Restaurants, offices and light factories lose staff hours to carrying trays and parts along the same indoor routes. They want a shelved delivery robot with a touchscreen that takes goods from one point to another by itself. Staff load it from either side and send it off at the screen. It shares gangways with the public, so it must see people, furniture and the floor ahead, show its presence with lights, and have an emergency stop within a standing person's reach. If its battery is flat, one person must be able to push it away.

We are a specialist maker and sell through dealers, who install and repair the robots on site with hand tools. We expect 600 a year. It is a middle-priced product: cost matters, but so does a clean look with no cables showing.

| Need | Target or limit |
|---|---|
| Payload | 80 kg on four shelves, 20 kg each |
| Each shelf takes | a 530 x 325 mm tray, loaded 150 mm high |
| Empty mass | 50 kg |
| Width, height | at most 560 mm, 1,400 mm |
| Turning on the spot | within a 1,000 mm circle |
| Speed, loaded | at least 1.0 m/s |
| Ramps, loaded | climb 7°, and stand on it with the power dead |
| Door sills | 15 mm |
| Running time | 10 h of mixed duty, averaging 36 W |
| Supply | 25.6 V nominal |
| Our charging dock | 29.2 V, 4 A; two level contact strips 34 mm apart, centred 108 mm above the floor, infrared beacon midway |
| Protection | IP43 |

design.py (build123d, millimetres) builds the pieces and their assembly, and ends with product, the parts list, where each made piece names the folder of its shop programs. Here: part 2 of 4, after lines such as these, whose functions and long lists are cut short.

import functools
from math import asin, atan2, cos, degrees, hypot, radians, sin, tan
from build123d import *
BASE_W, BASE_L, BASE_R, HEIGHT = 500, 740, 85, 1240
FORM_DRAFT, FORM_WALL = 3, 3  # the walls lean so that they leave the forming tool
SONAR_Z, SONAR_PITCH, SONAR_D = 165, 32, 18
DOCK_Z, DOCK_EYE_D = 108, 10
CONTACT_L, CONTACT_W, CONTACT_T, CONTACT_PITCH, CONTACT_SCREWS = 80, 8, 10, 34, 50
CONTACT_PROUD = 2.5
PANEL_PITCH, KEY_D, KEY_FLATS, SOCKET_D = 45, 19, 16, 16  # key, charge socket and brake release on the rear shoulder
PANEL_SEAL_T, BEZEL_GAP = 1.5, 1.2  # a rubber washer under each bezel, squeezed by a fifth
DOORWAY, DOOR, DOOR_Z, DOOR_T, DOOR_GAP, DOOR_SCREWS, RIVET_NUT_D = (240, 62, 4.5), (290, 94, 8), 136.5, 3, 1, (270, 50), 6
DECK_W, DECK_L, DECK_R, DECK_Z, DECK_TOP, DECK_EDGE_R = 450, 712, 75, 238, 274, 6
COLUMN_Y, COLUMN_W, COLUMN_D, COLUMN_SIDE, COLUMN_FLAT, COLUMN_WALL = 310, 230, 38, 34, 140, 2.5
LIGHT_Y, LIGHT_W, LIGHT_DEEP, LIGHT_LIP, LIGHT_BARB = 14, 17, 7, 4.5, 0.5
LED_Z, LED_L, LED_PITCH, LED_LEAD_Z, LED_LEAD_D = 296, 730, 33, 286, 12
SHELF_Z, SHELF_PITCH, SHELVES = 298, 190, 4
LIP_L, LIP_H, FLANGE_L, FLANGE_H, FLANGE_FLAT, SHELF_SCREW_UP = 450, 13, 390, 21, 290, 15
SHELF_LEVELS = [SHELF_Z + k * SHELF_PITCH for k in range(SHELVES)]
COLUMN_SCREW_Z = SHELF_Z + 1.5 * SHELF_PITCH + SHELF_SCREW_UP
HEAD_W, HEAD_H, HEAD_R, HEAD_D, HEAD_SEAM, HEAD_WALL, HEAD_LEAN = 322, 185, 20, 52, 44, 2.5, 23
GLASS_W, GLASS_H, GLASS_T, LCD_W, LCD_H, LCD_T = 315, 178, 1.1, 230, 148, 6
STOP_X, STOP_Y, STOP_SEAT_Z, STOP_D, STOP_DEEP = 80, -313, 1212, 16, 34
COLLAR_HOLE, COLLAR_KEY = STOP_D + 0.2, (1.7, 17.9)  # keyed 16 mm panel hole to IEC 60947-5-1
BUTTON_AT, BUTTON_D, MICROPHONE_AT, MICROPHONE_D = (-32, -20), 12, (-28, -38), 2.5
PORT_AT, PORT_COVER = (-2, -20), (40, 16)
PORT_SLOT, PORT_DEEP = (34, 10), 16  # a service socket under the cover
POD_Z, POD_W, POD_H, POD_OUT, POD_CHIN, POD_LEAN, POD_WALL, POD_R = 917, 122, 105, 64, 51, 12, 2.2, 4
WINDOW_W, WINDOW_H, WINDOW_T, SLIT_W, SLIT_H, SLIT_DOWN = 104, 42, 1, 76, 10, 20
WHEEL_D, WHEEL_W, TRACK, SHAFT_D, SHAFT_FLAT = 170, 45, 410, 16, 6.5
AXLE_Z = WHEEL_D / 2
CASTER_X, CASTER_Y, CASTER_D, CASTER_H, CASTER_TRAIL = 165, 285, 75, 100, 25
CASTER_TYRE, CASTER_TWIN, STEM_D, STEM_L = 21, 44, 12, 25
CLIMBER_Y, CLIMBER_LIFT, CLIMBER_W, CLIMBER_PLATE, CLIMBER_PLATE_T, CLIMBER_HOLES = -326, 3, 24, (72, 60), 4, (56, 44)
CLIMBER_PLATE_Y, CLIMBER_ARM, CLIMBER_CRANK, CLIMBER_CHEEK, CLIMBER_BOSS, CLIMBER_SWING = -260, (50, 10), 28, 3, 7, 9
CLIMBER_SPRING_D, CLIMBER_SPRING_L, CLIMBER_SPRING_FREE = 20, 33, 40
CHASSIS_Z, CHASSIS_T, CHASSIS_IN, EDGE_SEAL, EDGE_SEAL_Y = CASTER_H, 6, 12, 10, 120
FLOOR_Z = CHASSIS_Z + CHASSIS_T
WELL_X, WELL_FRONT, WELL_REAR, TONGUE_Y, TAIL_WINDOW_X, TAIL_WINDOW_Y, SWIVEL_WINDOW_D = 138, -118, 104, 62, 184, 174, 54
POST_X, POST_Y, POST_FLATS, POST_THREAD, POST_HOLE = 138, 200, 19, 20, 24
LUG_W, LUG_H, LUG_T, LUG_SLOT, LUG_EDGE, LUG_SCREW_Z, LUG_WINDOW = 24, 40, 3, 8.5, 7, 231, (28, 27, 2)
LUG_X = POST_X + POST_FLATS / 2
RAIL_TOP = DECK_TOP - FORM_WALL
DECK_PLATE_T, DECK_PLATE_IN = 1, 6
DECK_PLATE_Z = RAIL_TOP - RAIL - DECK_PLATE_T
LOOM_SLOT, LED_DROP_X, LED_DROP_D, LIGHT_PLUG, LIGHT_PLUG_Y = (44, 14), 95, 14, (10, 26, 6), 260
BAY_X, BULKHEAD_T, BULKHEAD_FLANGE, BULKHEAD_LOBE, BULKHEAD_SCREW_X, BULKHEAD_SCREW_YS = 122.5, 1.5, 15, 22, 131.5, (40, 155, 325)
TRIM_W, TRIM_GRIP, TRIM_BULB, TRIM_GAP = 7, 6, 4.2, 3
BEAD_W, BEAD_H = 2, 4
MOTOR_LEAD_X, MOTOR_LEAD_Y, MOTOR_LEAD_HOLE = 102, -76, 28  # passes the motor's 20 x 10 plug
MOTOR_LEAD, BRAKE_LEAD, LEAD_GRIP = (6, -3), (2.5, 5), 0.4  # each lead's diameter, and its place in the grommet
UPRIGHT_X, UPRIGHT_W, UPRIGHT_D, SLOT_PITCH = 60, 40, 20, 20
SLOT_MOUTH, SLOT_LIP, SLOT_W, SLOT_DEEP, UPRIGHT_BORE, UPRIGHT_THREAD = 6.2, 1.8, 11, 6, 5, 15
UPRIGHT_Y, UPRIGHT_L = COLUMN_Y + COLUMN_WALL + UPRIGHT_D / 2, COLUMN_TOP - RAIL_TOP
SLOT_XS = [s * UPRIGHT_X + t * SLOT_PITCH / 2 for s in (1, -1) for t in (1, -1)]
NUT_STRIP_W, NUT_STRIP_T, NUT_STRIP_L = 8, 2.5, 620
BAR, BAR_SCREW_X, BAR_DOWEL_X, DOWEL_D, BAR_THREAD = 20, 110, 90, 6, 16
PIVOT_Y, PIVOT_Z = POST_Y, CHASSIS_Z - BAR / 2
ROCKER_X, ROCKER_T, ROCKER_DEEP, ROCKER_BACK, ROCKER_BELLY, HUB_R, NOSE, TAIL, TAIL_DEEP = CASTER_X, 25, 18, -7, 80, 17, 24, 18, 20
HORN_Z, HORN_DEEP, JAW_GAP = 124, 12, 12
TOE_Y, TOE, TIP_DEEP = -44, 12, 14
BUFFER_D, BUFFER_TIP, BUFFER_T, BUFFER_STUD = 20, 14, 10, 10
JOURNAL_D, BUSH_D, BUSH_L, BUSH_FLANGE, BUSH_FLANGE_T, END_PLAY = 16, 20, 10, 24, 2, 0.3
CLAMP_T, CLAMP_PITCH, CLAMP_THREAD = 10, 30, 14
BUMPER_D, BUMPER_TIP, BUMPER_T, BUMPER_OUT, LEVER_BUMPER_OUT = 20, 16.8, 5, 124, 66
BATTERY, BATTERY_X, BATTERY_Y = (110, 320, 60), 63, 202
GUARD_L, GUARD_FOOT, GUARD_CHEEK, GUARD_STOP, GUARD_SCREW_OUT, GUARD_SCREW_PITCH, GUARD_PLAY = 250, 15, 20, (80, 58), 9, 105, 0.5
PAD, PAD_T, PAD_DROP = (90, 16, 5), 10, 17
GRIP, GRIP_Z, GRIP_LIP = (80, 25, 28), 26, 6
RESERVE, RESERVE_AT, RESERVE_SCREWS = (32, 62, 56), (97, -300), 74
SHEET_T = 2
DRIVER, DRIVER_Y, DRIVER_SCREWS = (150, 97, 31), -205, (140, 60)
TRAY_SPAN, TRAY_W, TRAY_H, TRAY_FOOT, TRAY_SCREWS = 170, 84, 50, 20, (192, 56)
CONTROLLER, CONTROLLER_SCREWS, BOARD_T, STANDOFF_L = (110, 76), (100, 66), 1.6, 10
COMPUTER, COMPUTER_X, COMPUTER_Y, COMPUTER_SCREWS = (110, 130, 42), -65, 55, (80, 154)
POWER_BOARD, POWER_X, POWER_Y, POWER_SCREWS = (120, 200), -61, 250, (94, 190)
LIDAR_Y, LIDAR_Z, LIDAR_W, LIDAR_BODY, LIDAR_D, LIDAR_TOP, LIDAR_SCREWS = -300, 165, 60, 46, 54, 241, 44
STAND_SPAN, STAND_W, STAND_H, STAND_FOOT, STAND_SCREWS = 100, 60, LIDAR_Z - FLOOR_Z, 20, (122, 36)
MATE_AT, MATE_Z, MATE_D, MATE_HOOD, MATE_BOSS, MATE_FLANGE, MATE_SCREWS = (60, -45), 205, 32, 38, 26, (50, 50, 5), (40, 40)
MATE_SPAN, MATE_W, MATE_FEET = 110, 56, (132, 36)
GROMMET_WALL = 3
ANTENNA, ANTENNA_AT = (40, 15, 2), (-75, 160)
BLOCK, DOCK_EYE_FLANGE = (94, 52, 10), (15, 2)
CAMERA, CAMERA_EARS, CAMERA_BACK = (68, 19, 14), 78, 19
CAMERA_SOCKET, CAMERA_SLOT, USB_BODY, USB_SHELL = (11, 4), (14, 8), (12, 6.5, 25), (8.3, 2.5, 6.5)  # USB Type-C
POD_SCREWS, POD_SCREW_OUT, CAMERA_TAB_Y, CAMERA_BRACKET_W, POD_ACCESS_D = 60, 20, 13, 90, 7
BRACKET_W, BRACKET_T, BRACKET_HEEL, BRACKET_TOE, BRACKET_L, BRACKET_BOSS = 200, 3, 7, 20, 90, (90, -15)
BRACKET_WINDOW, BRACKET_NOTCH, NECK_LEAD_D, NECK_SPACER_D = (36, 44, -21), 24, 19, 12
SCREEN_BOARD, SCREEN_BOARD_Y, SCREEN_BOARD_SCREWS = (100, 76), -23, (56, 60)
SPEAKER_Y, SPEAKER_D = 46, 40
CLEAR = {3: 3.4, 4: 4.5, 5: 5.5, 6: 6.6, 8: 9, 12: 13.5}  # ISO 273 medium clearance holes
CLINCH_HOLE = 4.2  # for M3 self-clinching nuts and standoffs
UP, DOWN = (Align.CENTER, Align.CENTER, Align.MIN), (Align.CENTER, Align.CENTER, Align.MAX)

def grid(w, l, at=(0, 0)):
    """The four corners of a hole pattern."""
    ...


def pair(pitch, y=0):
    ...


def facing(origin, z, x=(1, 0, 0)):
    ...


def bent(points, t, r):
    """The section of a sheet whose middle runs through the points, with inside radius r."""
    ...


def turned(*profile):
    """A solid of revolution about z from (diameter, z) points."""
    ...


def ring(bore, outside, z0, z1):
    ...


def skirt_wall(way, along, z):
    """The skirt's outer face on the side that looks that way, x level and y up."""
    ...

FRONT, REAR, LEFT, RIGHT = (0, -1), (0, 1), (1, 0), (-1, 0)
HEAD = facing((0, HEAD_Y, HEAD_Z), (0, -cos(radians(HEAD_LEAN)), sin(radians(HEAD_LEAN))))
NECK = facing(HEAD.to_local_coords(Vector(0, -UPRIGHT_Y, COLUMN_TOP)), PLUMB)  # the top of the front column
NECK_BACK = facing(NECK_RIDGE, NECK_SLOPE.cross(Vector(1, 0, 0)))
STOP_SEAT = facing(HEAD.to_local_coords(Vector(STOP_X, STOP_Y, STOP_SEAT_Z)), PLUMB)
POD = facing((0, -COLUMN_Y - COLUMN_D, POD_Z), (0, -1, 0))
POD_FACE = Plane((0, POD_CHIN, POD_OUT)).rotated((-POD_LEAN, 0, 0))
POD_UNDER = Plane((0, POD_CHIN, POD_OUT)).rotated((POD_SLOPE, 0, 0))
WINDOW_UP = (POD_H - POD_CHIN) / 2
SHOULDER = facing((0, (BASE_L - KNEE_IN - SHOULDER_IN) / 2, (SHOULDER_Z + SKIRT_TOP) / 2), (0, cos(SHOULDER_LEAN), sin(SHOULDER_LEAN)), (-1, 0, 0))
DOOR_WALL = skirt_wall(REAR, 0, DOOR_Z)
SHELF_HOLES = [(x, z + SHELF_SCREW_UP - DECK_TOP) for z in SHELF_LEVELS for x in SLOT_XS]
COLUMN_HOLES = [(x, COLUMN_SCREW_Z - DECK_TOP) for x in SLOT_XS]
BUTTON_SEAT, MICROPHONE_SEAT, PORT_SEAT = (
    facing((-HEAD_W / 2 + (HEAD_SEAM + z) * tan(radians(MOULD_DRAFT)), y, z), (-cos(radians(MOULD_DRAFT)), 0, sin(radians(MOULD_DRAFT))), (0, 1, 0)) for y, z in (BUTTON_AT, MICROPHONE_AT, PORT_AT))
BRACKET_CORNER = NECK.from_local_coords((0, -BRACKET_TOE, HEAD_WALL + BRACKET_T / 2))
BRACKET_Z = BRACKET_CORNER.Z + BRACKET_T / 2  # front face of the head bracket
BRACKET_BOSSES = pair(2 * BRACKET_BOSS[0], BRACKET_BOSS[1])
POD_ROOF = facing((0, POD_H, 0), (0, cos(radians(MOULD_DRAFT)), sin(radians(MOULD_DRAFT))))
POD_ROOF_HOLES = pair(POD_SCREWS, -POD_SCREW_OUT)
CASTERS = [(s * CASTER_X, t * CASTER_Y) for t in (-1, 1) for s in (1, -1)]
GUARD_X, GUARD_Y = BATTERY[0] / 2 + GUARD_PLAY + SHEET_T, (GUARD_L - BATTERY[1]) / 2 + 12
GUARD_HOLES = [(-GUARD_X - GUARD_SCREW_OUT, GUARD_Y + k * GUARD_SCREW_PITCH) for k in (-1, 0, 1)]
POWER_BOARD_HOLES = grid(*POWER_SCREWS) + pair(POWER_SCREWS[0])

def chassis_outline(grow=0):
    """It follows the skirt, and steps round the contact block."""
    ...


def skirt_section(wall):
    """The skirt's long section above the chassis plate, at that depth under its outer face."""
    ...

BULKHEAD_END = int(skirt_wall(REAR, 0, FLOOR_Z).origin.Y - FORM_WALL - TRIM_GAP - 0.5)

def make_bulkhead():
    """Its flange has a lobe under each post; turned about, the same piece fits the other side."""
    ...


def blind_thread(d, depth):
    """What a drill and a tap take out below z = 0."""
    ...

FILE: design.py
@functools.cache
def upright_section():
    root = SLOT_W / 2 - (SLOT_DEEP - 3)
    slot = [(SLOT_MOUTH / 2, 0), (SLOT_MOUTH / 2, -SLOT_LIP), (SLOT_W / 2, -SLOT_LIP), (SLOT_W / 2, -3), (root, -SLOT_DEEP)]
    void = [(root, UPRIGHT_D / 2 - SLOT_LIP), (root, SLOT_DEEP), (SLOT_DEEP, root), (SLOT_DEEP, -root), (root, -SLOT_DEEP), (root, SLOT_LIP - UPRIGHT_D / 2)]
    mouths = [Location((x, s * UPRIGHT_D / 2), 90 - 90 * s) for x, _ in pair(SLOT_PITCH) for s in (1, -1)] + [Location((s * UPRIGHT_W / 2, 0), -90 * s) for s in (1, -1)]
    with BuildSketch() as section:
        RectangleRounded(UPRIGHT_W, UPRIGHT_D, 1.5)
        with Locations(*mouths):
            Polygon(*[(-x, y) for x, y in slot], *slot[::-1], align=None, mode=Mode.SUBTRACT)
        Polygon(*void[::-1], *[(-x, y) for x, y in void], align=None, mode=Mode.SUBTRACT)
        with Locations(*pair(SLOT_PITCH)):
            Circle(UPRIGHT_BORE / 2, mode=Mode.SUBTRACT)
    return section.sketch


def make_upright():
    with BuildPart() as upright:
        extrude(upright_section(), UPRIGHT_L, dir=(0, 0, 1))
        for z, way in ((0, UP), (UPRIGHT_L, DOWN)):
            with Locations(*[(x, 0, z) for x, _ in pair(SLOT_PITCH)]):
                Cylinder(6 / 2, UPRIGHT_THREAD, align=way, mode=Mode.SUBTRACT)
    return upright.part


NUT_STRIP_ZS = [z - RAIL_TOP for z in (*[level + SHELF_SCREW_UP for level in SHELF_LEVELS], COLUMN_SCREW_Z)]


def make_nut_strip():
    """Lies in an upright's slot, flush with its foot, and brings a thread to each shelf's height."""
    with BuildPart() as strip:
        with BuildSketch():
            Rectangle(NUT_STRIP_W, NUT_STRIP_L, align=(Align.CENTER, Align.MIN))
            with Locations(*[(0, z) for z in NUT_STRIP_ZS]):
                Circle(5 / 2, mode=Mode.SUBTRACT)
        extrude(amount=NUT_STRIP_T)
    return strip.part


# ---------------------------------------------------------------- Suspension

AXLE_AT, STEM_AT, BELLY = (-PIVOT_Y, AXLE_Z - PIVOT_Z), (CASTER_Y - PIVOT_Y, CASTER_H - PIVOT_Z), ROCKER_BELLY - PIVOT_Z
KEEL, HORN, TIP_AT = ROCKER_BACK - ROCKER_DEEP, HORN_Z - PIVOT_Z, (-PIVOT_Y - TOE_Y, BUFFER_T)


def swing(out, bumper_z, face):
    """Degrees until a level face, that high over the pivot, meets the rim of a bumper that far from it."""
    x, y = out + BUMPER_TIP / 2, bumper_z - PIVOT_Z
    return round(abs(degrees(atan2(y, x) - asin(face / hypot(x, y)))), 1)


BUMP, DROOP = swing(BUMPER_OUT, CHASSIS_Z - BUMPER_T, ROCKER_BACK), swing(BUMPER_OUT, FLOOR_Z + BUMPER_T, HORN)
LEVER_UP = swing(LEVER_BUMPER_OUT, CHASSIS_Z - BUMPER_T, ROCKER_BACK)
LEVER_DOWN = round(DROOP * (PIVOT_Y - TOE_Y) / (PIVOT_Y + TOE_Y), 1)


def arm_outline(nose):
    """x runs from the pivot toward the caster, and y up. Rocker and lever have the same hub and tail; each corner has its radius."""
    stem, tail = STEM_AT
    corners = [(10, KEEL, 20), (52, tail, 20), (stem + TAIL, tail, 3), (stem + TAIL, tail + TAIL_DEEP, 3), (36, tail + TAIL_DEEP, 20), (-12, HUB_R, 12), (-28, ROCKER_BACK, 11), *nose]
    with BuildSketch() as outline:
        Polygon(*[c[:2] for c in corners], align=None)
        for x, y, radius in corners:
            fillet(outline.vertices().sort_by_distance((x, y, 0))[0], radius)
    return outline.sketch


@functools.cache
def rocker_outline(seat=True):
    """Its horn reaches back over the chassis plate's tongue, so that one bumper ends the wheel's rise and another its drop."""
    axle, toe, throat, horn = AXLE_AT[0], TOE_Y - TOE - PIVOT_Y, TONGUE_Y - JAW_GAP - PIVOT_Y, BUMPER_D / 2 + 2 - BUMPER_OUT
    with BuildSketch() as outline:
        add(arm_outline([(throat, ROCKER_BACK, 11), (throat, HORN, 11), (horn, HORN, 3), (horn, HORN + HORN_DEEP, 3), (throat - 12, HORN + HORN_DEEP, 12), (axle + NOSE, 15, 11),
                         (axle - NOSE + 4, 15, 8), (axle - NOSE - 2, 0, 11), (toe, 0, 3), (toe, BELLY, 3), (axle + NOSE + 4, BELLY, 11), (axle + NOSE + 20, KEEL, 8)]))
        if seat:  # for the motor's shaft
            with Locations((axle, AXLE_AT[1] - SHAFT_D / 2)):
                SlotCenterToCenter(SHAFT_D, SHAFT_D + 0.05, rotation=90, mode=Mode.SUBTRACT)
    return outline.sketch


@functools.cache
def lever_outline():
    """Its tip rises in the wheel well to lie over the rocker's toe."""
    x, y = TIP_AT
    return arm_outline([(x + 50, ROCKER_BACK, 11), (x + 28, y + TIP_DEEP, 12), (x - TOE, y + TIP_DEEP, 3), (x - TOE, y, 2), (x + 18, y, 11), (x + 36, KEEL, 12)])


CLAMP_XS = [AXLE_AT[0] + x for x, _ in pair(CLAMP_PITCH)]


def arm(outline):
    """With the seat of its bushes and the thread of its caster."""
    with BuildPart() as part:
        extrude(outline, ROCKER_T / 2, both=True)
        Cylinder(BUSH_D / 2, ROCKER_T, mode=Mode.SUBTRACT)
        chamfer(part.edges().filter_by(GeomType.CIRCLE).filter_by(lambda e: e.is_closed and abs(e.radius - BUSH_D / 2) < 0.01), 0.5)
        with Locations(facing((*STEM_AT, 0), (0, 1, 0))):
            Cylinder(STEM_D / 2, TAIL_DEEP, align=UP, mode=Mode.SUBTRACT)
    return part.part


def make_rocker():
    with BuildPart() as rocker:
        add(arm(rocker_outline()))
        with Locations(*[facing((x, BELLY, 0), (0, -1, 0)) for x in CLAMP_XS]):
            add(blind_thread(6, CLAMP_THREAD), mode=Mode.SUBTRACT)
    return rocker.part


def make_caster_lever():
    with BuildPart() as lever:
        add(arm(lever_outline()))
        with Locations(facing((*TIP_AT, 0), (0, 1, 0))):
            Cylinder(6 / 2, TIP_DEEP, align=UP, mode=Mode.SUBTRACT)
    return lever.part


def make_axle_clamp():
    with BuildPart() as clamp:
        with BuildSketch():
            RectangleRounded(CLAMP_PITCH + 20, ROCKER_T - 1, 3)
            with Locations(*pair(CLAMP_PITCH)):
                Circle(CLEAR[6] / 2, mode=Mode.SUBTRACT)
        extrude(amount=CLAMP_T)
    return clamp.part


JOURNAL_RUN, JOURNAL_L = JOURNAL_D - 0.05, ROCKER_T + 2 * BUSH_FLANGE_T + END_PLAY
BAR_END = ROCKER_X + JOURNAL_L / 2


def make_cross_bar():
    """Square bar with a journal for a rocker or lever at each end; dowels square it to the chassis plate."""
    end = [(JOURNAL_RUN, BAR_END - 0.8), (JOURNAL_RUN - 1.6, BAR_END), (0, BAR_END)]
    with BuildPart() as bar:
        Box(BAR, BAR, 2 * (BAR_END - JOURNAL_L))
        add(turned(*[(d, -z) for d, z in end[::-1]], *end))
        with Locations(Plane.XY.offset(BAR_END), Plane.YX.offset(BAR_END)):
            add(blind_thread(8, BAR_THREAD), mode=Mode.SUBTRACT)
        for x, d in ((POST_X, CLEAR[8]), (BAR_SCREW_X, 6), (BAR_DOWEL_X, DOWEL_D)):
            with Locations((0, 0, x), (0, 0, -x)):
                Cylinder(d / 2, BAR, rotation=(90, 0, 0), mode=Mode.SUBTRACT)
    return bar.part


# ---------------------------------------------------------------- Brackets and boards

def hat(span, high, foot, t=SHEET_T):
    """The section of a top-hat bracket, by its outside sizes."""
    side = [(span / 2 + foot, t / 2), (span / 2 - t / 2, t / 2), (span / 2 - t / 2, high - t / 2)]
    return bent(side + [(-x, z) for x, z in side[::-1]], t, t)


def platform(span, high, foot, wide, feet, top, top_d):
    with BuildPart() as bracket:
        extrude(Plane.XZ * hat(span, high, foot), wide / 2, both=True)
        fillet(bracket.edges().filter_by(Axis.Z).filter_by(lambda e: abs(e.center().X) > span / 2 + foot - 0.01), 3)
        with Locations(*grid(*feet)):
            Cylinder(CLEAR[4] / 2, SHEET_T, align=UP, mode=Mode.SUBTRACT)
        with Locations(*[(x, y, high) for x, y in grid(*top)]):
            Cylinder(top_d / 2, SHEET_T, align=DOWN, mode=Mode.SUBTRACT)
    return bracket.part


def make_electronics_tray():
    return platform(TRAY_SPAN, TRAY_H, TRAY_FOOT, TRAY_W, TRAY_SCREWS, CONTROLLER_SCREWS, CLINCH_HOLE)


def make_lidar_stand():
    return platform(STAND_SPAN, STAND_H, STAND_FOOT, STAND_W, STAND_SCREWS, (LIDAR_SCREWS, LIDAR_SCREWS), CLEAR[3])


def make_socket_stand():
    with BuildPart() as stand:
        add(platform(MATE_SPAN, MATE_Z - FLOOR_Z, STAND_FOOT, MATE_W, MATE_FEET, MATE_SCREWS, CLEAR[3]))
        Cylinder((MATE_BOSS + 1) / 2, MATE_Z, align=UP, mode=Mode.SUBTRACT)
    return stand.part


GUARD_H = BATTERY[2] + GUARD_PLAY + SHEET_T


def make_battery_guard():
    """The pack slides in under it from the rear, on the chassis plate, until it meets the stop."""
    t, (stop_w, stop_h) = SHEET_T, GUARD_STOP
    x, front, top = GUARD_X - t / 2, -BATTERY[1] / 2 - t / 2, GUARD_H - t / 2
    with BuildPart() as guard:
        extrude(Plane.XZ.offset(-GUARD_Y) * bent([(-GUARD_X - GUARD_FOOT, t / 2), (-x, t / 2), (-x, top), (x, top), (x, GUARD_H - GUARD_CHEEK)], t, t), GUARD_L / 2, both=True)
        extrude(Plane.YZ * bent([(front, GUARD_H - stop_h), (front, top), (GUARD_Y, top)], t, t), stop_w / 2, both=True)
        with Locations(*GUARD_HOLES):
            Cylinder(CLEAR[4] / 2, t, align=UP, mode=Mode.SUBTRACT)
    return guard.part


def make_battery_pad():
    """Foam on the door; squeezed by a third, it holds the pack against the guard's stop."""
    with BuildPart() as pad:
        with BuildSketch():
            RectangleRounded(*PAD)
        extrude(amount=PAD_T)
    return pad.part


def board(size, holes):
    with BuildPart() as pcb:
        with BuildSketch():
            RectangleRounded(*size, 3)
            with Locations(*holes):
                Circle(3.2 / 2, mode=Mode.SUBTRACT)
        extrude(amount=BOARD_T)
    return pcb.part


def make_power_board():
    return board(POWER_BOARD, POWER_BOARD_HOLES)


def make_controller_board():
    return board(CONTROLLER, grid(*CONTROLLER_SCREWS))


CONTACT_SUNK = CONTACT_T - CONTACT_PROUD - FORM_WALL
CONTACT_YS, CONTACT_THREAD = (CONTACT_PITCH / 2, -CONTACT_PITCH / 2), 5.5


def make_contact_block():
    """Bonded behind the skirt; it carries the charge contacts and the docking receiver."""
    with BuildPart() as block:
        Box(*BLOCK, align=DOWN)
        with BuildSketch():
            with Locations(*[(0, y) for y in CONTACT_YS]):
                SlotOverall(CONTACT_L + 0.3, CONTACT_W + 0.3)
        extrude(amount=-CONTACT_SUNK, mode=Mode.SUBTRACT)
        with Locations(*grid(CONTACT_SCREWS, CONTACT_PITCH)):
            Cylinder(CLEAR[3] / 2, BLOCK[2], align=DOWN, mode=Mode.SUBTRACT)
        Cylinder((DOCK_EYE_D + 0.2) / 2, BLOCK[2], align=DOWN, mode=Mode.SUBTRACT)
        Cylinder((DOCK_EYE_FLANGE[0] + 0.4) / 2, DOCK_EYE_FLANGE[1], align=DOWN, mode=Mode.SUBTRACT)
    return block.part


def make_charge_contact():
    with BuildPart() as contact:
        with BuildSketch():
            SlotOverall(CONTACT_L, CONTACT_W)
        extrude(amount=CONTACT_T)
        chamfer(contact.edges().group_by(Axis.Z)[-1], 1)
        with Locations(*[facing((x, 0, 0), (0, 0, -1)) for x, _ in pair(CONTACT_SCREWS)]):
            add(blind_thread(3, CONTACT_THREAD), mode=Mode.SUBTRACT)
    return contact.part


SCREEN_BOARD_HOLES = grid(*SCREEN_BOARD_SCREWS, (0, SCREEN_BOARD_Y))


def make_head_bracket():
    """Screwed down on the uprights; it backs the cover and carries the screen board."""
    t, heel = BRACKET_T, NECK.from_local_coords((0, BRACKET_HEEL, HEAD_WALL + BRACKET_T / 2))
    window_w, window_h, window_y = BRACKET_WINDOW
    with BuildPart() as bracket:
        section = bent([(heel.Y, heel.Z), (BRACKET_CORNER.Y, BRACKET_CORNER.Z), (BRACKET_CORNER.Y + BRACKET_L, BRACKET_CORNER.Z)], t, t)
        extrude(Plane.YZ * section, BRACKET_W / 2, both=True)
        with BuildSketch(Plane.XY.offset(BRACKET_Z)):
            with Locations(*pair(2 * UPRIGHT_X, window_y)):
                RectangleRounded(window_w, window_h, 4)  # the driver reaches the foot's screws through these
            for places, d in ((BRACKET_BOSSES, CLEAR[3]), (SCREEN_BOARD_HOLES, CLINCH_HOLE)):
                with Locations(*places):
                    Circle(d / 2)
        extrude(amount=-t, mode=Mode.SUBTRACT)
        with BuildSketch(NECK.offset(HEAD_WALL)):
            with Locations(*[(x, 0) for x in SLOT_XS]):
                Circle(CLEAR[6] / 2)
            with Locations((0, BRACKET_HEEL)):
                RectangleRounded(BRACKET_NOTCH, 2 * (BRACKET_HEEL + NECK_LEAD_D / 2), 5)
        extrude(amount=t, mode=Mode.SUBTRACT)
    return bracket.part


def make_neck_spacer():
    """Lies in the cover's floor, so that the neck screws clamp metal."""
    with BuildPart() as spacer:
        with BuildSketch():
            Circle(NECK_SPACER_D / 2)
            Circle(CLEAR[6] / 2, mode=Mode.SUBTRACT)
        extrude(amount=HEAD_WALL)
    return spacer.part


# The lower camera is turned over, so that the two plugs pass each other
CAMERA_SEATS = [Plane(plane.from_local_coords((0, y, -CAMERA_BACK)), plane.x_dir * s, plane.z_dir) for plane, y, s in ((POD_FACE, WINDOW_UP, 1), (POD_UNDER, -SLIT_DOWN, -1))]
# Each face of the camera bracket that something is screwed to, and the clinch nuts behind it
CAMERA_NUTS = [(Plane.XY.rotated((0, 180, 0)), pair(POD_SCREWS, CAMERA_TAB_Y)), *[(seat, pair(CAMERA_EARS)) for seat in CAMERA_SEATS], (POD_ROOF.offset(-POD_WALL), POD_ROOF_HOLES)]


def make_camera_bracket():
    """A tab on the column, a seat for each camera, and a flange under the pod's roof."""
    t = SHEET_T
    middles = [Plane.XY.offset(t / 2), CAMERA_SEATS[1].offset(-t / 2), CAMERA_SEATS[0].offset(-t / 2), POD_ROOF.offset(-POD_WALL - t / 2)]
    corners = [Plane.YZ.intersect(a.intersect(b)) for a, b in zip(middles, middles[1:])]
    end = middles[-1].from_local_coords((0, -8, 0))
    with BuildPart() as bracket:
        section = bent([(CAMERA_TAB_Y - 6, t / 2), *[(p.Y, p.Z) for p in corners], (end.Y, end.Z)], t, t)
        extrude(Plane.YZ * section, CAMERA_BRACKET_W / 2, both=True)
        for face, places in CAMERA_NUTS:
            with BuildSketch(face):
                with Locations(*places):
                    Circle(CLINCH_HOLE / 2)
                if face in CAMERA_SEATS:
                    with Locations(CAMERA_SOCKET):
                        SlotOverall(*CAMERA_SLOT)
            extrude(amount=-t, mode=Mode.SUBTRACT)
    return bracket.part


# ---------------------------------------------------------------- Bought units

def make_touchscreen():
    """10.1 inch panel bonded behind its black cover glass."""
    with BuildPart() as screen:
        with BuildSketch():
            RectangleRounded(GLASS_W, GLASS_H, HEAD_R - 3.5)
        extrude(amount=GLASS_T)
        Box(LCD_W, LCD_H, LCD_T, align=DOWN)
        with Locations((0, 35, -LCD_T)):
            Box(30, 8, 3, align=DOWN)
    return screen.part


def make_stop_button():
    """16 mm latching mushroom button; the panel's face is z = 0."""
    top = HEIGHT - STOP_SEAT_Z
    with BuildPart() as button:
        add(turned((0, -STOP_DEEP), (STOP_D - 1, -STOP_DEEP), (STOP_D - 1, -12), (STOP_D, -12), (STOP_D, BEZEL_GAP), (21, BEZEL_GAP), (21, 4), (17, 5), (17, top - 18), (31, top - 11), (31, top), (0, top)))
        fillet(button.edges().filter_by(GeomType.CIRCLE).group_by(Axis.Z)[-1], 6)
        Box(COLLAR_KEY[0] - 0.2, COLLAR_KEY[1] - COLLAR_HOLE / 2 - 0.2, 2, align=(Align.CENTER, Align.MAX, Align.MAX))
    return button.part


def make_hub_tyre():
    with BuildPart() as tyre:
        add(ring(140, WHEEL_D, -WHEEL_W / 2, WHEEL_W / 2))
        fillet(tyre.edges().filter_by(GeomType.CIRCLE).group_by(SortBy.RADIUS)[-1], 9)
    return tyre.part


def make_caster_stem():
    """Threaded stem, spanner hexagon and swivel race; its seat is z = 0."""
    with BuildPart() as stem:
        with BuildSketch():
            RegularPolygon(12, 6, major_radius=False)
        extrude(amount=-4)
        add(turned((0, -20), (12, -20), (12, -10), (44, -10), (44, -4), (STEM_D, -4), (STEM_D, STEM_L - 1), (STEM_D - 2, STEM_L), (0, STEM_L)))
    return stem.part


def make_caster_fork():
    """The swivelling body between the twin wheels; they trail toward +y."""
    axle, web = CASTER_D / 2 - CASTER_H, CASTER_TWIN - CASTER_TYRE - 2
    with BuildPart() as fork:
        with BuildSketch(Plane.YZ):
            with Locations((CASTER_TRAIL, axle)):
                Circle(CASTER_D / 2 - 6)
            Polygon((-16, -20), (-14, axle), (CASTER_TRAIL, axle), (CASTER_TRAIL + 18, axle + 24), (18, -20), align=None)
        extrude(amount=web / 2, both=True)
        with Locations((0, 0, -10.05)):
            Cylinder(22, 12, align=DOWN)
        Cylinder(6.05, 20.05, align=DOWN, mode=Mode.SUBTRACT)
        with Locations((0, CASTER_TRAIL, axle)):
            Cylinder(5.05, web, rotation=(0, 90, 0), mode=Mode.SUBTRACT)
    return fork.part


def caster_wheel(width):
    with BuildPart() as wheel:
        Cylinder(CASTER_D / 2, width)
        fillet(wheel.edges().filter_by(GeomType.CIRCLE), 6)
        for s in (1, -1):
            add(turned((20, s * width / 2), (23, s * (width / 2 - 2)), (51, s * (width / 2 - 2)), (54, s * width / 2)), mode=Mode.SUBTRACT)
            add(ring(12, 13, s * (width / 2 - 1), s * width / 2), mode=Mode.SUBTRACT)  # round the axle's cap
    return wheel.part


def make_caster_wheels():
    with BuildPart() as wheels:
        with Locations((0, 0, CASTER_TWIN / 2), (0, 0, -CASTER_TWIN / 2)):
            add(caster_wheel(CASTER_TYRE))
        Cylinder(5, CASTER_TWIN)
    return wheels.part


# Bracket and fork of the climbing caster are built round their pivot
CLIMBER_AXLE = (0, CLIMBER_Y, CASTER_D / 2 + CLIMBER_LIFT)
CLIMBER_PIVOT = Pos(CLIMBER_AXLE) * Pos(0, *CLIMBER_ARM)
CLIMBER_FORK_W, CLIMBER_PIN, CLIMBER_STOP_D, CLIMBER_PEG = CLIMBER_W + 1 + 2 * CLIMBER_CHEEK, 8, 6, 6
CLIMBER_SEATS = CLIMBER_BOSS, CLIMBER_BOSS + CLIMBER_SPRING_L


def make_climber_bracket():
    """Its back seats the spring, which holds the fork's crank against a stop pin."""
    _, y, z = CLIMBER_PIVOT.position
    top, front, back, gap = CASTER_H - z, -2 * CLIMBER_BOSS, CLIMBER_SEATS[1] + CLIMBER_CHEEK, CLIMBER_FORK_W + 1
    with BuildPart() as bracket:
        with BuildSketch(Plane.YZ):
            Polygon((front, top), (front, -CLIMBER_PIN), (CLIMBER_PIN, -CLIMBER_PIN), (back, CLIMBER_CRANK / 2), (back, top), align=None)
        extrude(amount=gap / 2 + CLIMBER_CHEEK, both=True)
        with Locations((0, CLIMBER_SEATS[1], 0)):
            Box(gap, CASTER_D, 2 * top, align=(Align.CENTER, Align.MAX, Align.CENTER), mode=Mode.SUBTRACT)
        with BuildSketch(Plane((0, CLIMBER_PLATE_Y - y, top))):
            RectangleRounded(*CLIMBER_PLATE, 6)
            with Locations(*grid(*CLIMBER_HOLES)):
                Circle(CLEAR[6] / 2, mode=Mode.SUBTRACT)
        extrude(amount=-CLIMBER_PLATE_T)
        with BuildSketch(Plane.YZ):
            Circle(CLIMBER_PIN / 2)
            with Locations((-CLIMBER_BOSS - CLIMBER_STOP_D / 2, CLIMBER_CRANK + CLIMBER_STOP_D)):
                Circle(CLIMBER_STOP_D / 2)
        extrude(amount=gap / 2, both=True)
        with Locations(facing((0, CLIMBER_SEATS[1], CLIMBER_CRANK), (0, -1, 0))):
            Cylinder(CLIMBER_PEG / 2, CLIMBER_PEG, align=UP)
    return bracket.part

def make_climber_fork():
    (reach, rise), boss, high = CLIMBER_ARM, CLIMBER_BOSS, CLIMBER_CRANK + CLIMBER_SPRING_D / 2 + 2
    with BuildPart() as fork:
        with BuildSketch(Plane.YZ):
            SlotCenterPoint((-reach / 2, -rise / 2), (0, 0), 2.5 * boss)
            Rectangle(2 * boss, high, align=(Align.CENTER, Align.MIN))
        extrude(amount=CLIMBER_FORK_W / 2, both=True)
        Box(CLIMBER_W + 1, 2 * CASTER_D, CASTER_H, mode=Mode.SUBTRACT)
        with Locations((0, boss, high)):
            Box(CLIMBER_FORK_W, CLIMBER_CHEEK, CLIMBER_SPRING_D + 4, align=(Align.CENTER, Align.MAX, Align.MAX))
        with Locations(facing((0, boss, CLIMBER_CRANK), (0, 1, 0))):
            Cylinder(CLIMBER_PEG / 2, CLIMBER_PEG, align=UP)
        with Locations((0, -reach, -rise)):
            Cylinder(CLIMBER_PIN / 2, CLIMBER_W + 10, rotation=(0, 90, 0))
        Cylinder(CLIMBER_PIN / 2 + 0.05, CLIMBER_FORK_W, rotation=(0, 90, 0), mode=Mode.SUBTRACT)
    return fork.part


def make_climber_spring():
    """A polyurethane tube at its fitted length, pressed into both seats."""
    return ring(CLIMBER_PEG + 0.5, CLIMBER_SPRING_D, -0.3, CLIMBER_SPRING_L + 0.3)


def make_climber_wheel():
    with BuildPart() as wheel:
        add(caster_wheel(CLIMBER_W))
        Cylinder(4.05, CLIMBER_W, mode=Mode.SUBTRACT)
    return wheel.part


# The hub motor's z runs outward along the axle from the wheel's middle
SHAFT_SHOULDER = ROCKER_X + ROCKER_T / 2 - TRACK / 2
SHAFT_END, HUB_BEARINGS = SHAFT_SHOULDER - ROCKER_T - 4, (-22, 10)


def make_hub_shaft():
    with BuildPart() as shaft:
        add(turned((9, SHAFT_END), (SHAFT_D - 1, SHAFT_END), (SHAFT_D, SHAFT_END + 0.5), (SHAFT_D, SHAFT_SHOULDER), (20, SHAFT_SHOULDER), (20, HUB_BEARINGS[0]),
                   (17, HUB_BEARINGS[0]), (17, HUB_BEARINGS[1] + 10), (0, HUB_BEARINGS[1] + 10), (0, 0), (9, 0)))
        with Locations((0, -SHAFT_FLAT, SHAFT_SHOULDER)):
            Box(SHAFT_D, SHAFT_D, 2 * ROCKER_T, align=(Align.CENTER, Align.MAX, Align.MAX), mode=Mode.SUBTRACT)
    return shaft.part


def make_hub_stator():
    """27 wound teeth on a spider."""
    with BuildPart() as stator:
        with BuildSketch():
            Circle(60.5)
            with PolarLocations(53, 27):
                Rectangle(17, 2.5, mode=Mode.SUBTRACT)
            Circle(37, mode=Mode.SUBTRACT)
        extrude(amount=12, both=True)
        add(turned((17, -12), (22, -12), (22, -2), (74, -2), (74, 2), (22, 2), (22, 10), (17, 10)))
    return stator.part


def make_hub_windings():
    """The coil heads on one face of the stator."""
    with BuildPart() as coils:
        add(ring(86, 92, 0, 2))
        with PolarLocations(51, 27, 180 / 27):
            Box(14, 8, 4, align=UP)
    return coils.part


def make_hub_encoder():
    """Hall and encoder board."""
    return ring(46, 72, -3.6, -2)


def make_hub_magnets():
    with BuildPart() as magnets:
        add(ring(127, 133, -12, 12))
        with BuildSketch():
            with PolarLocations(62.6, 30):
                Rectangle(3, 11)
        extrude(amount=12, both=True)
    return magnets.part


def make_hub_brake():
    """Coil pot, armature and pressure plate, on the stator's spider; springs close them on the disc when the coil is dead."""
    return turned((45, 2), (73, 2), (73, 16.7), (116, 16.7), (116, 19.1), (66, 19.1), (66, 21.3), (116, 21.3), (116, 23.4), (45, 23.4))


def make_hub_brake_disc():
    """Lined on both faces, and splined in the drum."""
    return ring(88, 133, 19.2, 21.2)


def make_hub_drum():
    half = WHEEL_W / 2
    with BuildPart() as drum:
        add(turned((133, -18), (140, -18), (140, half), (136, 27), (120, 27), (116, 26), (56, 26), (52, 27), (0, 27), (0, 21), (30, 21), (30, 20),
                   (35, 20), (35, 10), (43, 10), (43, 24), (133, 24)))
    return drum.part


def make_hub_cover():
    half = WHEEL_W / 2
    with BuildPart() as cover:
        add(turned((20.2, -26), (43, -26), (50, -half), (140, -half), (140, -18), (133, -18), (133, -19.5), (43, -19.5), (43, -12), (35, -12), (35, -22), (30, -22), (30, -23), (20.2, -23)))
        with Locations((0, 0, -half)), PolarLocations(65, 6):
            Cylinder(3.5, 2, align=DOWN)
    return cover.part


def make_bearing_inner():
    return ring(17, 22.8, 0, 10)


def make_bearing_outer():
    return ring(22.9, 35, 0, 10)


def make_pivot_bush():
    return turned((JOURNAL_D, BUSH_FLANGE_T), (BUSH_FLANGE, BUSH_FLANGE_T), (BUSH_FLANGE, 0), (BUSH_D + 0.03, 0), (BUSH_D + 0.03, 0.5 - BUSH_L), (BUSH_D - 1, -BUSH_L), (JOURNAL_D, -BUSH_L))


def make_bumper():
    return turned((0, 0), (BUMPER_D, 0), (BUMPER_TIP, -BUMPER_T), (0, -BUMPER_T))


def make_lever_buffer():
    """Rubber, bonded to a washer with a stud; it seats at z = 0."""
    return turned((0, BUFFER_STUD), (5, BUFFER_STUD), (6, BUFFER_STUD - 0.5), (6, 0), (BUFFER_D, 0), (BUFFER_D, -2), (BUFFER_TIP, -BUFFER_T), (0, -BUFFER_T))


def make_dowel():
    return turned((0, 0), (DOWEL_D - 1.2, 0), (DOWEL_D, 0.6), (DOWEL_D, 15.4), (DOWEL_D - 1.2, 16), (0, 16))


BATTERY_LEADS = {"battery": (-BATTERY[0] / 2 - 4, 135, 50), "gauge": (-BATTERY[0] / 2 - 4, 115, 50)}


def make_battery():
    """Its two leads leave at the side, near the door; the fingers hook behind the lip of the handle that is sunk in its end."""
    with BuildPart() as pack:
        Box(*BATTERY, align=UP)
        fillet(pack.edges(), 4)
        with Locations(*BATTERY_LEADS.values()):
            Cylinder(6, 8, rotation=(0, 90, 0), align=UP)
        with Locations((0, BATTERY[1] / 2, GRIP_Z + GRIP[2])):
            Box(*GRIP, align=(Align.CENTER, Align.MAX, Align.MAX), mode=Mode.SUBTRACT)
            Box(GRIP[0], GRIP_LIP, GRIP_LIP, align=(Align.CENTER, Align.MAX, Align.MAX))
    return pack.part


def make_reserve_battery():
    """Eight 14500 cells in a flanged case; they free the brakes when the main pack cannot."""
    with BuildPart() as pack:
        Box(*RESERVE, align=UP)
        fillet(pack.edges().filter_by(Axis.Z), 4)
        with BuildSketch():
            RectangleRounded(RESERVE[0], RESERVE_SCREWS + 12, 3)
            with GridLocations(0, RESERVE_SCREWS, 1, 2):
                Circle(CLEAR[4] / 2, mode=Mode.SUBTRACT)
        extrude(amount=SHEET_T)
    return pack.part


def flanged_case(size, flange, screws, fins, sockets):
    """A finned case on a base plate, with sockets (x, y, z, width) that stand 6 proud of its ends."""
    with BuildPart() as case:
        Box(*size, align=UP)
        with Locations((0, 0, size[2])), GridLocations(8, 0, fins, 1):
            Box(5, size[1], 5, align=DOWN, mode=Mode.SUBTRACT)
        with BuildSketch():
            RectangleRounded(*flange, 3)
            with Locations(*grid(*screws)):
                Circle(CLEAR[4] / 2, mode=Mode.SUBTRACT)
        extrude(amount=SHEET_T)
        for x, y, z, w in sockets:
            with Locations((x, y, z)):
                Box(w, 12, 10)
    return case.part


DRIVER_PLUGS = {"left": 48, "supply": 22, "can": -4, "right": -48}
DRIVER_PLUG_Z = 14
COMPUTER_PLUGS = {"serial": (-42, 12), "lidar": (-26, 12), "camera 1": (-10, 12), "camera 2": (6, 12), "head": (22, 12), "supply": (42, 12)}


def make_motor_driver():
    sockets = [(x, DRIVER[1] / 2, DRIVER_PLUG_Z, 20) for x in DRIVER_PLUGS.values()]
    return flanged_case((DRIVER[0] - 22, *DRIVER[1:]), DRIVER[:2], DRIVER_SCREWS, 14, sockets)


COMPUTER_PLUG_Z = 26


def make_computer():
    sockets = [(x, -COMPUTER[1] / 2, COMPUTER_PLUG_Z, w) for x, w in COMPUTER_PLUGS.values()]
    return flanged_case(COMPUTER, (COMPUTER[0], COMPUTER[1] + 36), COMPUTER_SCREWS, 13, sockets)


def make_lidar():
    top = LIDAR_TOP - LIDAR_Z
    with BuildPart() as lidar:
        Box(LIDAR_W, LIDAR_W, LIDAR_BODY, align=UP)
        fillet(lidar.edges().filter_by(Axis.Z), 4)
        add(turned((0, 0), (LIDAR_D, 0), (LIDAR_D, top - 20), (LIDAR_D - 3, top - 19), (LIDAR_D - 7, top - 3), (LIDAR_D - 10, top), (0, top)))
        with Locations(*grid(LIDAR_SCREWS, LIDAR_SCREWS)):
            Cylinder(3 / 2, 7, align=UP, mode=Mode.SUBTRACT)
        with Locations((0, LIDAR_W / 2, 26)):
            Box(30, 8, 9)
    return lidar.part


def make_ultrasonic_sensor():
    """Its face is z = 0; the two transducers reach through the skirt."""
    with BuildPart() as sensor:
        Box(SONAR_PITCH + 30, SONAR_D + 8, 14, align=DOWN)
        with Locations(*pair(SONAR_PITCH)):
            add(turned((0, 0), (SONAR_D, 0), (SONAR_D, FORM_WALL + 0.5), (SONAR_D - 3, FORM_WALL + 0.5), (SONAR_D - 4, FORM_WALL - 0.5), (0, FORM_WALL - 0.5)))
    return sensor.part


def make_docking_receiver():
    """Its flange lies between the contact block and the skirt's inner face, z = 0."""
    d, (flange, t) = DOCK_EYE_D, DOCK_EYE_FLANGE
    return turned((0, -BLOCK[2]), (d, -BLOCK[2]), (d, -t), (flange, -t), (flange, 0), (d, 0), (d, FORM_WALL), (d - 3, FORM_WALL + 1), (0, FORM_WALL + 1))


def make_antenna():
    """Stuck behind the skirt's front wall, clear of the metal round the computer."""
    with BuildPart() as antenna:
        Box(*ANTENNA, align=DOWN)
        fillet(antenna.edges().filter_by(Axis.Z), 2)
    return antenna.part


def panel_part(d, long, bezel, face):
    """A threaded body behind a round bezel, which stands on its seal; the panel's face is z = 0."""
    z = BEZEL_GAP
    return turned((0, -long), (d - 3, -long), (d - 3, -12), (d, -12), (d, z), (bezel, z), (bezel, z + 1), (bezel - 2, z + 2), (d - 2, z + 2), (d - 3, z + face), (0, z + face))


def panel_seal(d, outside):
    return ring(d, outside, (BEZEL_GAP - PANEL_SEAL_T) / 2, (BEZEL_GAP + PANEL_SEAL_T) / 2)


def switch_body():
    with BuildPart() as body:
        add(panel_part(KEY_D, 32, KEY_D + 4, 3))
        with Locations(*pair(KEY_FLATS + 4)):
            Box(4, KEY_D, 32, align=DOWN, mode=Mode.SUBTRACT)
    return body.part


def make_key_switch():
    with BuildPart() as switch:
        add(switch_body())
        Box(1.6, 8, 12, mode=Mode.SUBTRACT)
    return switch.part


def make_release_switch():
    """Its knob stays where it is turned to."""
    with BuildPart() as switch:
        add(switch_body())
        with BuildSketch():
            SlotOverall(KEY_D - 4, 5, rotation=90)
        extrude(amount=13)
        fillet(switch.edges().group_by(Axis.Z)[-1], 1)
    return switch.part


def make_charge_socket():
    with BuildPart() as socket:
        add(panel_part(SOCKET_D, 20, SOCKET_D + 4, -6))
        with Locations((0, 0, -6)), PolarLocations(3, 3):
            Cylinder(0.8, 6, align=UP)
    return socket.part


def make_socket_cap():
    """A rubber bung with a pull tab. Its strap runs to the ring that seals the socket to the panel."""
    rim, top = SOCKET_D + 6, BEZEL_GAP + 2
    with BuildPart() as cap:
        add(panel_seal(SOCKET_D, rim))
        add(turned((0, top), (10, top), (10, top - 5), (SOCKET_D - 2.2, top - 5), (SOCKET_D - 1.4, top), (rim, top), (rim, top + 1.5), (rim - 2, top + 2.5), (0, top + 2.5)))
        strap = [(rim / 2 - 1, BEZEL_GAP / 2), (rim / 2 + 7, BEZEL_GAP / 2), (rim / 2 + 7, top + 1), (rim / 2 - 1, top + 1)]
        extrude(Plane.XZ * bent(strap, 1, 1), 3, both=True)
        with BuildSketch(Plane.XY.offset(top)):
            with Locations((-rim / 2 - 2, 0)):
                SlotOverall(10, 8)
        extrude(amount=1.5)
    return cap.part


def make_push_button():
    return panel_part(BUTTON_D, 20, BUTTON_D + 3, 3)


PORT_FLANGE, PORT_FLANGE_T = [size - 2 for size in PORT_COVER], 0.8


def make_service_socket():
    """Its flange is bonded to the head's side, z = 0."""
    with BuildPart() as socket:
        for size, long in ((PORT_FLANGE, PORT_FLANGE_T), ([size - 0.4 for size in PORT_SLOT], -PORT_DEEP)):
            with BuildSketch():
                SlotOverall(*size)
            extrude(amount=long)
        with BuildSketch(Plane.XY.offset(PORT_FLANGE_T)):
            SlotOverall(*USB_SHELL[:2])
        extrude(amount=-USB_SHELL[2], mode=Mode.SUBTRACT)
    return socket.part


def make_port_cover():
    """Its rim goes round the socket's flange, and its bung is pressed into the socket's mouth."""
    with BuildPart() as cover:
        with BuildSketch():
            SlotOverall(*PORT_COVER)
        extrude(amount=PORT_FLANGE_T + 1)
        chamfer(cover.edges().group_by(Axis.Z)[-1], 0.5)
        with BuildSketch():
            SlotOverall(*PORT_FLANGE)
        extrude(amount=PORT_FLANGE_T, mode=Mode.SUBTRACT)
        with BuildSketch(Plane.XY.offset(PORT_FLANGE_T)):
            SlotOverall(*[size + 0.3 for size in USB_SHELL[:2]])
        extrude(amount=-4)
    return cover.part


def make_microphone_membrane():
    """Passes sound, and keeps out water and wires."""
    return ring(0, 7, 0, 0.3)


def make_blanking_plug():
    """Shuts one of the holes through which the pod's screws are driven; the wall's face is z = 0."""
    d = POD_ACCESS_D + 0.2
    return turned((0, 1), (d + 1, 1), (d + 3, 0), (d, 0), (d, -COLUMN_WALL - 0.5), (d - 1, -COLUMN_WALL - 1.5), (0, -COLUMN_WALL - 1.5))


def make_depth_camera():
    w, h, d = CAMERA
    with BuildPart() as camera:
        Box(w, h, d, align=UP)
        fillet(camera.edges().filter_by(Axis.Z), 3)
        with BuildSketch():
            SlotOverall(CAMERA_EARS + 9, 9)
            with Locations(*pair(CAMERA_EARS)):
                Circle(CLEAR[3] / 2, mode=Mode.SUBTRACT)
        extrude(amount=2)
        with Locations(*[(x, 0, d) for x in (-22, -6, 22)]):
            Cone(3, 4.5, 1.5, align=DOWN, mode=Mode.SUBTRACT)
        with BuildSketch():
            with Locations(CAMERA_SOCKET):
                SlotOverall(*USB_SHELL[:2])
        extrude(amount=USB_SHELL[2], mode=Mode.SUBTRACT)
    return camera.part


def make_camera_plug():
    """Moulded on the camera's lead; the camera's back is z = 0."""
    with BuildPart() as plug:
        for (w, h, long), way in ((USB_BODY, -1), (USB_SHELL, 1)):
            with BuildSketch():
                SlotOverall(w, h)
            extrude(amount=way * long)
    return plug.part


def make_screen_board():
    w, h = SCREEN_BOARD
    with BuildPart() as card:
        add(board(SCREEN_BOARD, grid(*SCREEN_BOARD_SCREWS)))
        for x, y, size in ((0, 0, (36, 36, 9)), (w / 2 - 9, -10, (18, 16, 13)), (w / 2 - 5, 12, (10, 10, 8)), (5 - w / 2, -10, (10, 10, 6)), (5 - w / 2, 16, (10, 10, 6)), (0, h / 2 - 4, (30, 6, 4)), (-40, h / 2 - 4, (8, 6, 6))):
            with Locations((x, y, BOARD_T)):
                Box(*size, align=UP)
    return card.part


def make_speaker():
    return turned((0, 2), (SPEAKER_D - 6, 0.5), (SPEAKER_D - 6, 0), (SPEAKER_D, 0), (SPEAKER_D, 3), (22, 7), (22, 12), (0, 12))


def make_light_strip():
    """x runs outward from the channel's floor."""
    with BuildPart() as strip:
        Box(0.6, 10, LED_L, align=(Align.MIN, Align.CENTER, Align.MIN))
        with Locations(*[(0, 0, 20 + k * LED_PITCH) for k in range(LED_L // LED_PITCH)]):
            Box(2.2, 5, 5, align=(Align.MIN, Align.CENTER, Align.CENTER))
    return strip.part


def grommet(hole, panel, bores=None):
    """Its lips are squeezed onto the panel, and each bore (diameter, y) grips what passes through."""
    rim, lip, bite = hole + 4, 1.5, 0.55
    with BuildPart() as part:
        add(turned((0, -lip), (rim, -lip), (rim, bite), (hole, bite), (hole, panel - bite), (rim, panel - bite), (rim, panel + lip), (0, panel + lip)))
        for d, y in bores or [(hole - 2 * GROMMET_WALL - 0.6, 0)]:
            with Locations((0, y, -lip)):
                Cylinder(d / 2, panel + 2 * lip, align=UP, mode=Mode.SUBTRACT)
    return part.part


def make_motor_lead_grommet():
    """Slit to its two bores, it is closed round the leads once their plugs have passed the chassis plate."""
    return grommet(MOTOR_LEAD_HOLE, CHASSIS_T, [(d - LEAD_GRIP, y) for d, y in (MOTOR_LEAD, BRAKE_LEAD)])


CONTACT_LEAD_X = 38


def edge_seal(way):
    """Sponge strip round one end of the chassis plate; squeezed by a quarter, it closes the gap to the skirt and backs its wall. The lower contact's lead lies in a slit."""
    with BuildPart() as seal:
        with BuildSketch():
            add(chassis_outline(EDGE_SEAL))
            add(chassis_outline(), mode=Mode.SUBTRACT)
            with Locations((CONTACT_LEAD_X, CHASSIS_IN - BASE_L / 2)):
                Rectangle(3, 12, mode=Mode.SUBTRACT)
            split(bisect_by=Plane((0, way * EDGE_SEAL_Y, 0), z_dir=(0, way, 0)), keep=Keep.TOP)
        extrude(amount=-EDGE_SEAL)
    return seal.part


def make_bulkhead_seal():
    """Edge trim with a sponge bulb, which the skirt squeezes by 30%."""
    edge = FORM_WALL + TRIM_GAP
    with BuildPart() as seal:
        extrude(Pos(BAY_X + BULKHEAD_T / 2, 0) * skirt_section(edge - TRIM_BULB), TRIM_W / 2, both=True)
        extrude(skirt_section(edge + TRIM_GRIP), BASE_W, both=True, mode=Mode.SUBTRACT)
        add(make_bulkhead(), mode=Mode.SUBTRACT)
    return seal.part


def make_sealant_bead():
    """Gunned into the corner between a bulkhead's heel and the chassis plate, from one end of the edge trim to the other."""
    with BuildPart() as bead:
        with BuildSketch(Plane.XZ):
            Polygon((BAY_X - BEAD_W, 0), (BAY_X + BULKHEAD_T, 0), (BAY_X + BULKHEAD_T / 2, BEAD_H), (BAY_X, BEAD_H), align=None)
        extrude(amount=BULKHEAD_END - TRIM_GRIP / 2, both=True)
        add([make_bulkhead(), make_bulkhead_seal()], mode=Mode.SUBTRACT)
    return bead.part


MATE_FACE, MATE_BACK, MATE_SHELL = 30, 12, (40, 40, 18)


def mate_flange():
    with BuildPart() as flange:
        with BuildSketch():
            RectangleRounded(*MATE_FLANGE[:2], 4)
            with Locations(*grid(*MATE_SCREWS)):
                Circle(3 / 2, mode=Mode.SUBTRACT)
        extrude(amount=MATE_FLANGE[2])
    return flange.part


def make_deck_socket():
    """Stands up through the skirt; the deck's plug finds it as the tower is set down."""
    with BuildPart() as socket:
        add(mate_flange())
        add(turned((0, -MATE_BACK), (MATE_BOSS, -MATE_BACK), (MATE_BOSS, 0), (MATE_D, 0), (MATE_D, MATE_FACE - 2), (MATE_D - 3, MATE_FACE), (24, MATE_FACE), (24, MATE_FACE - 8), (0, MATE_FACE - 8)))
    return socket.part


def make_deck_plug():
    """Its hood reaches down over the socket and sheds water; the leads leave its back shell level."""
    face = MATE_Z + MATE_FACE + 0.5 - DECK_PLATE_Z - DECK_PLATE_T
    with BuildPart() as plug:
        add(mate_flange())
        with Locations((0, 0, MATE_FLANGE[2])):
            Box(MATE_SHELL[0] - 8, MATE_SHELL[1], MATE_SHELL[2] - MATE_FLANGE[2], align=UP)
        add(turned((0, 0), (MATE_HOOD, 0), (MATE_HOOD, face - 9), (MATE_HOOD - 2, face - 9), (MATE_D + 0.4, face - 6), (MATE_D + 0.4, face), (23.6, face), (23.6, face - 8.5), (0, face - 8.5)))
    return plug.part


def make_light_plug():
    with BuildPart() as plug:
        Box(*LIGHT_PLUG, align=UP)
        fillet(plug.edges().filter_by(Axis.Y), 1)
    return plug.part


def make_board_spacer():
    with BuildPart() as spacer:
        add(nut(3, 5.5, STANDOFF_L))
        add(turned((0, -5), (3, -5), (3, 2), (0, 2)))
    return spacer.part


def make_rivet_nut():
    """The bulge that setting it raises behind the wall is left out"""
    return turned((4, DOOR_GAP), (10, DOOR_GAP), (10, 0), (RIVET_NUT_D, 0), (RIVET_NUT_D, -9), (4, -9))


def make_clinch_nut():
    return turned((3, -0.9), (CLINCH_HOLE, -0.9), (CLINCH_HOLE, 0), (6.3, 0), (6.3, 1.5), (3, 1.5))


@functools.cache
def stud(d, length):
    """Self-clinching; its head lies flush in the sheet's far face, z = 0."""
    return turned((0, 0), (d, 0), (d, length - 0.5), (d - 1, length), (0, length))


def make_countersunk_screw():
    """ISO 10642 M6 x 16."""
    with BuildPart() as part:
        add(turned((0, -16), (5, -16), (6, -15.5), (6, -3.72), (13.44, 0), (0, 0)))
        with BuildSketch():
            RegularPolygon(2, 6, major_radius=False)
        extrude(amount=-2.2, mode=Mode.SUBTRACT)
    return part.part


@functools.cache
def screw(kind, d, length):
    """Socket cap, button head or tapping screw. Machine screws without a locknut have a nylon locking patch."""
    head, high, key = {"ISO4762": {3: (5.5, 3, 2.5), 4: (7, 4, 3), 6: (10, 6, 5), 8: (13, 8, 6)}, "TAPPING": {2.9: (5.5, 2.4, 2)},
                       "ISO7380": {3: (5.7, 1.65, 2), 4: (7.6, 2.2, 2.5), 5: (9.5, 2.75, 3), 6: (10.5, 3.3, 4), 8: (14, 4.4, 5)}}[kind][d]
    tip = 2.3 if kind == "TAPPING" else 0.5
    with BuildPart() as part:
        with BuildSketch(Plane.XZ):
            with BuildLine():
                rim, crown = (high * 0.9, head / 2 - high / 10) if kind == "ISO4762" else (high * 0.15, key * 0.62)
                Polyline((crown, high), (0, high), (0, -length), (d / 2 - tip / 2, -length), (d / 2, tip - length), (d / 2, 0), (head / 2, 0), (head / 2, rim))
                RadiusArc((head / 2, rim), (crown, high), -head * 0.6)
            make_face()
        revolve(axis=Axis.Z)
        with BuildSketch(Plane.XY.offset(high)):
            RegularPolygon(key / 2, 6, major_radius=False)
        extrude(amount=-0.55 * high, mode=Mode.SUBTRACT)
    return part.part


@functools.cache
def nut(d, flats, high, collar=0):
    with BuildPart() as part:
        with BuildSketch():
            RegularPolygon(flats / 2, 6, major_radius=False)
        extrude(amount=high)
        if collar:
            Cylinder(flats / 2 - 0.6, high + collar, align=UP)
        Cylinder(d / 2, high + collar, align=UP, mode=Mode.SUBTRACT)
    return part.part


# ---------------------------------------------------------------- Places

SIDES = (1, -1)  # left, right
SIDE_NAMES, CORNER_NAMES = ("left", "right"), ("front left", "front right", "rear left", "rear right")
FLIP = Rot(180, 0, 0)
COLUMNS = [Pos(0, -COLUMN_Y, DECK_TOP) * Rot(0, 0, 180), Pos(0, COLUMN_Y, DECK_TOP)]
COLUMN_EDGES = [column * Pos(s * COLUMN_W / 2, LIGHT_Y) * Rot(0, 0, 90 - 90 * s) for column in COLUMNS for s in SIDES]
SHELF_FIXINGS = [column * facing((x, 0, z), (0, -1, 0)).location for level in range(SHELVES) for column in COLUMNS for x, z in SHELF_HOLES[4 * level:4 * level + 4]]
COLUMN_FIXINGS = [column * facing((x, 0, z), (0, -1, 0)).location for column in COLUMNS for x, z in COLUMN_HOLES]
NUT_STRIPS = [column * facing((x, COLUMN_WALL + SLOT_LIP + NUT_STRIP_T, RAIL_TOP - DECK_TOP), (0, -1, 0)).location for column in COLUMNS for x in SLOT_XS]
SWIVELS = [Pos(x, y, CASTER_H) * Rot(0, 0, 180 * (y > 0)) for x, y in CASTERS]
CASTER_AXLES = [swivel * Pos(0, CASTER_TRAIL, CASTER_D / 2 - CASTER_H) * Rot(0, 90, 0) for swivel in SWIVELS]
HUBS = [facing((s * TRACK / 2, 0, AXLE_Z), (s, 0, 0), (0, s, 0)).location for s in SIDES]
PIVOTS = [facing((s * ROCKER_X, t * PIVOT_Y, PIVOT_Z), (t, 0, 0), (0, t, 0)).location for t in (1, -1) for s in SIDES]  # the rockers, then the levers
BAR_ENDS = [facing((s * BAR_END, t * PIVOT_Y, PIVOT_Z), (s, 0, 0), (0, s, 0)).location for t in (1, -1) for s in SIDES]
BUMPERS = [Pos(s * ROCKER_X, y, z) * turn for y, z, turn in ((PIVOT_Y - BUMPER_OUT, CHASSIS_Z, Location()), (PIVOT_Y - BUMPER_OUT, FLOOR_Z, FLIP), (LEVER_BUMPER_OUT - PIVOT_Y, CHASSIS_Z, Location())) for s in SIDES]
LUGS = [facing((s * LUG_X, t * POST_Y, LUG_SCREW_Z), (s, 0, 0), (0, s, 0)).location for s in SIDES for t in (-1, 1)]
CLAMP_Z = AXLE_Z - SHAFT_FLAT - CLAMP_T
BULKHEADS = [Pos(0, 0, FLOOR_Z) * Rot(0, 0, 90 - 90 * s) for s in SIDES]
POWER, CONTROLLER_Z = Pos(POWER_X, POWER_Y, FLOOR_Z + STANDOFF_L) * Rot(0, 0, 180), FLOOR_Z + TRAY_H - SHEET_T + STANDOFF_L
PACK, MATE_SOCKET, MATE_PLUG = Pos(BATTERY_X, BATTERY_Y, FLOOR_Z), Pos(*MATE_AT, MATE_Z), Pos(*MATE_AT, DECK_PLATE_Z + DECK_PLATE_T)
LIGHT_CORNERS = [(-1, -1), (1, -1), (1, 1), (-1, 1)]
CONTROLLER_HOLES = grid(*CONTROLLER_SCREWS, (0, DRIVER_Y))
DOCK = skirt_wall(FRONT, 0, DOCK_Z).offset(-FORM_WALL).location
SONAR = skirt_wall(FRONT, 0, SONAR_Z).offset(-FORM_WALL).location
AERIAL = skirt_wall(FRONT, *ANTENNA_AT).offset(-FORM_WALL).location
KEY, SOCKET, RELEASE = (SHOULDER.location * Pos(k * PANEL_PITCH, 0) for k in (1, 0, -1))
ON_DOOR = DOOR_WALL.location
IN_HEAD, IN_POD = HEAD.location, POD.location
STOP, BUTTON, PORT = (IN_HEAD * seat.location for seat in (STOP_SEAT, BUTTON_SEAT, PORT_SEAT))
SCREEN_BOARD_Z = BRACKET_Z - BRACKET_T + STANDOFF_L
SPEAKER = IN_HEAD * facing(NECK_BACK.offset(-HEAD_WALL).intersect(Axis((0, SPEAKER_Y, 0), (0, 0, 1))), -NECK_BACK.z_dir).location
CAMERAS = [IN_POD * seat.location for seat in CAMERA_SEATS]
CAMERA_PLUGS = [camera * Pos(CAMERA_SOCKET) for camera in CAMERAS]
CLINCH_NUTS = [IN_POD * face.location * Pos(x, y, -SHEET_T) * FLIP for face, places in CAMERA_NUTS for x, y in places]


def spot(place, *local):
    """Where a point of a placed piece lies in the robot."""
    return [round(v, 2) for v in (place * Pos(*local)).position]


def normal(place, sign=1):
    return [round(sign * v, 5) for v in Plane(place).z_dir]


def named(piece, *numbers):
    """Copies by number: (n) gives 1 to n, (a, b) gives a to b."""
    first, last = numbers if len(numbers) == 2 else (1, numbers[0])
    return [f"{piece}-{k}" for k in range(first, last + 1)]


def put(copies, way=(0, 0, 1), travel=150):
    return {"put": copies.split(", ") if isinstance(copies, str) else copies, "from": list(way), "travel": travel}


def thread(male, d, pitch, a, b):
    return {"male": male, "d": d, "pitch": pitch, "from": list(a), "to": list(b)}
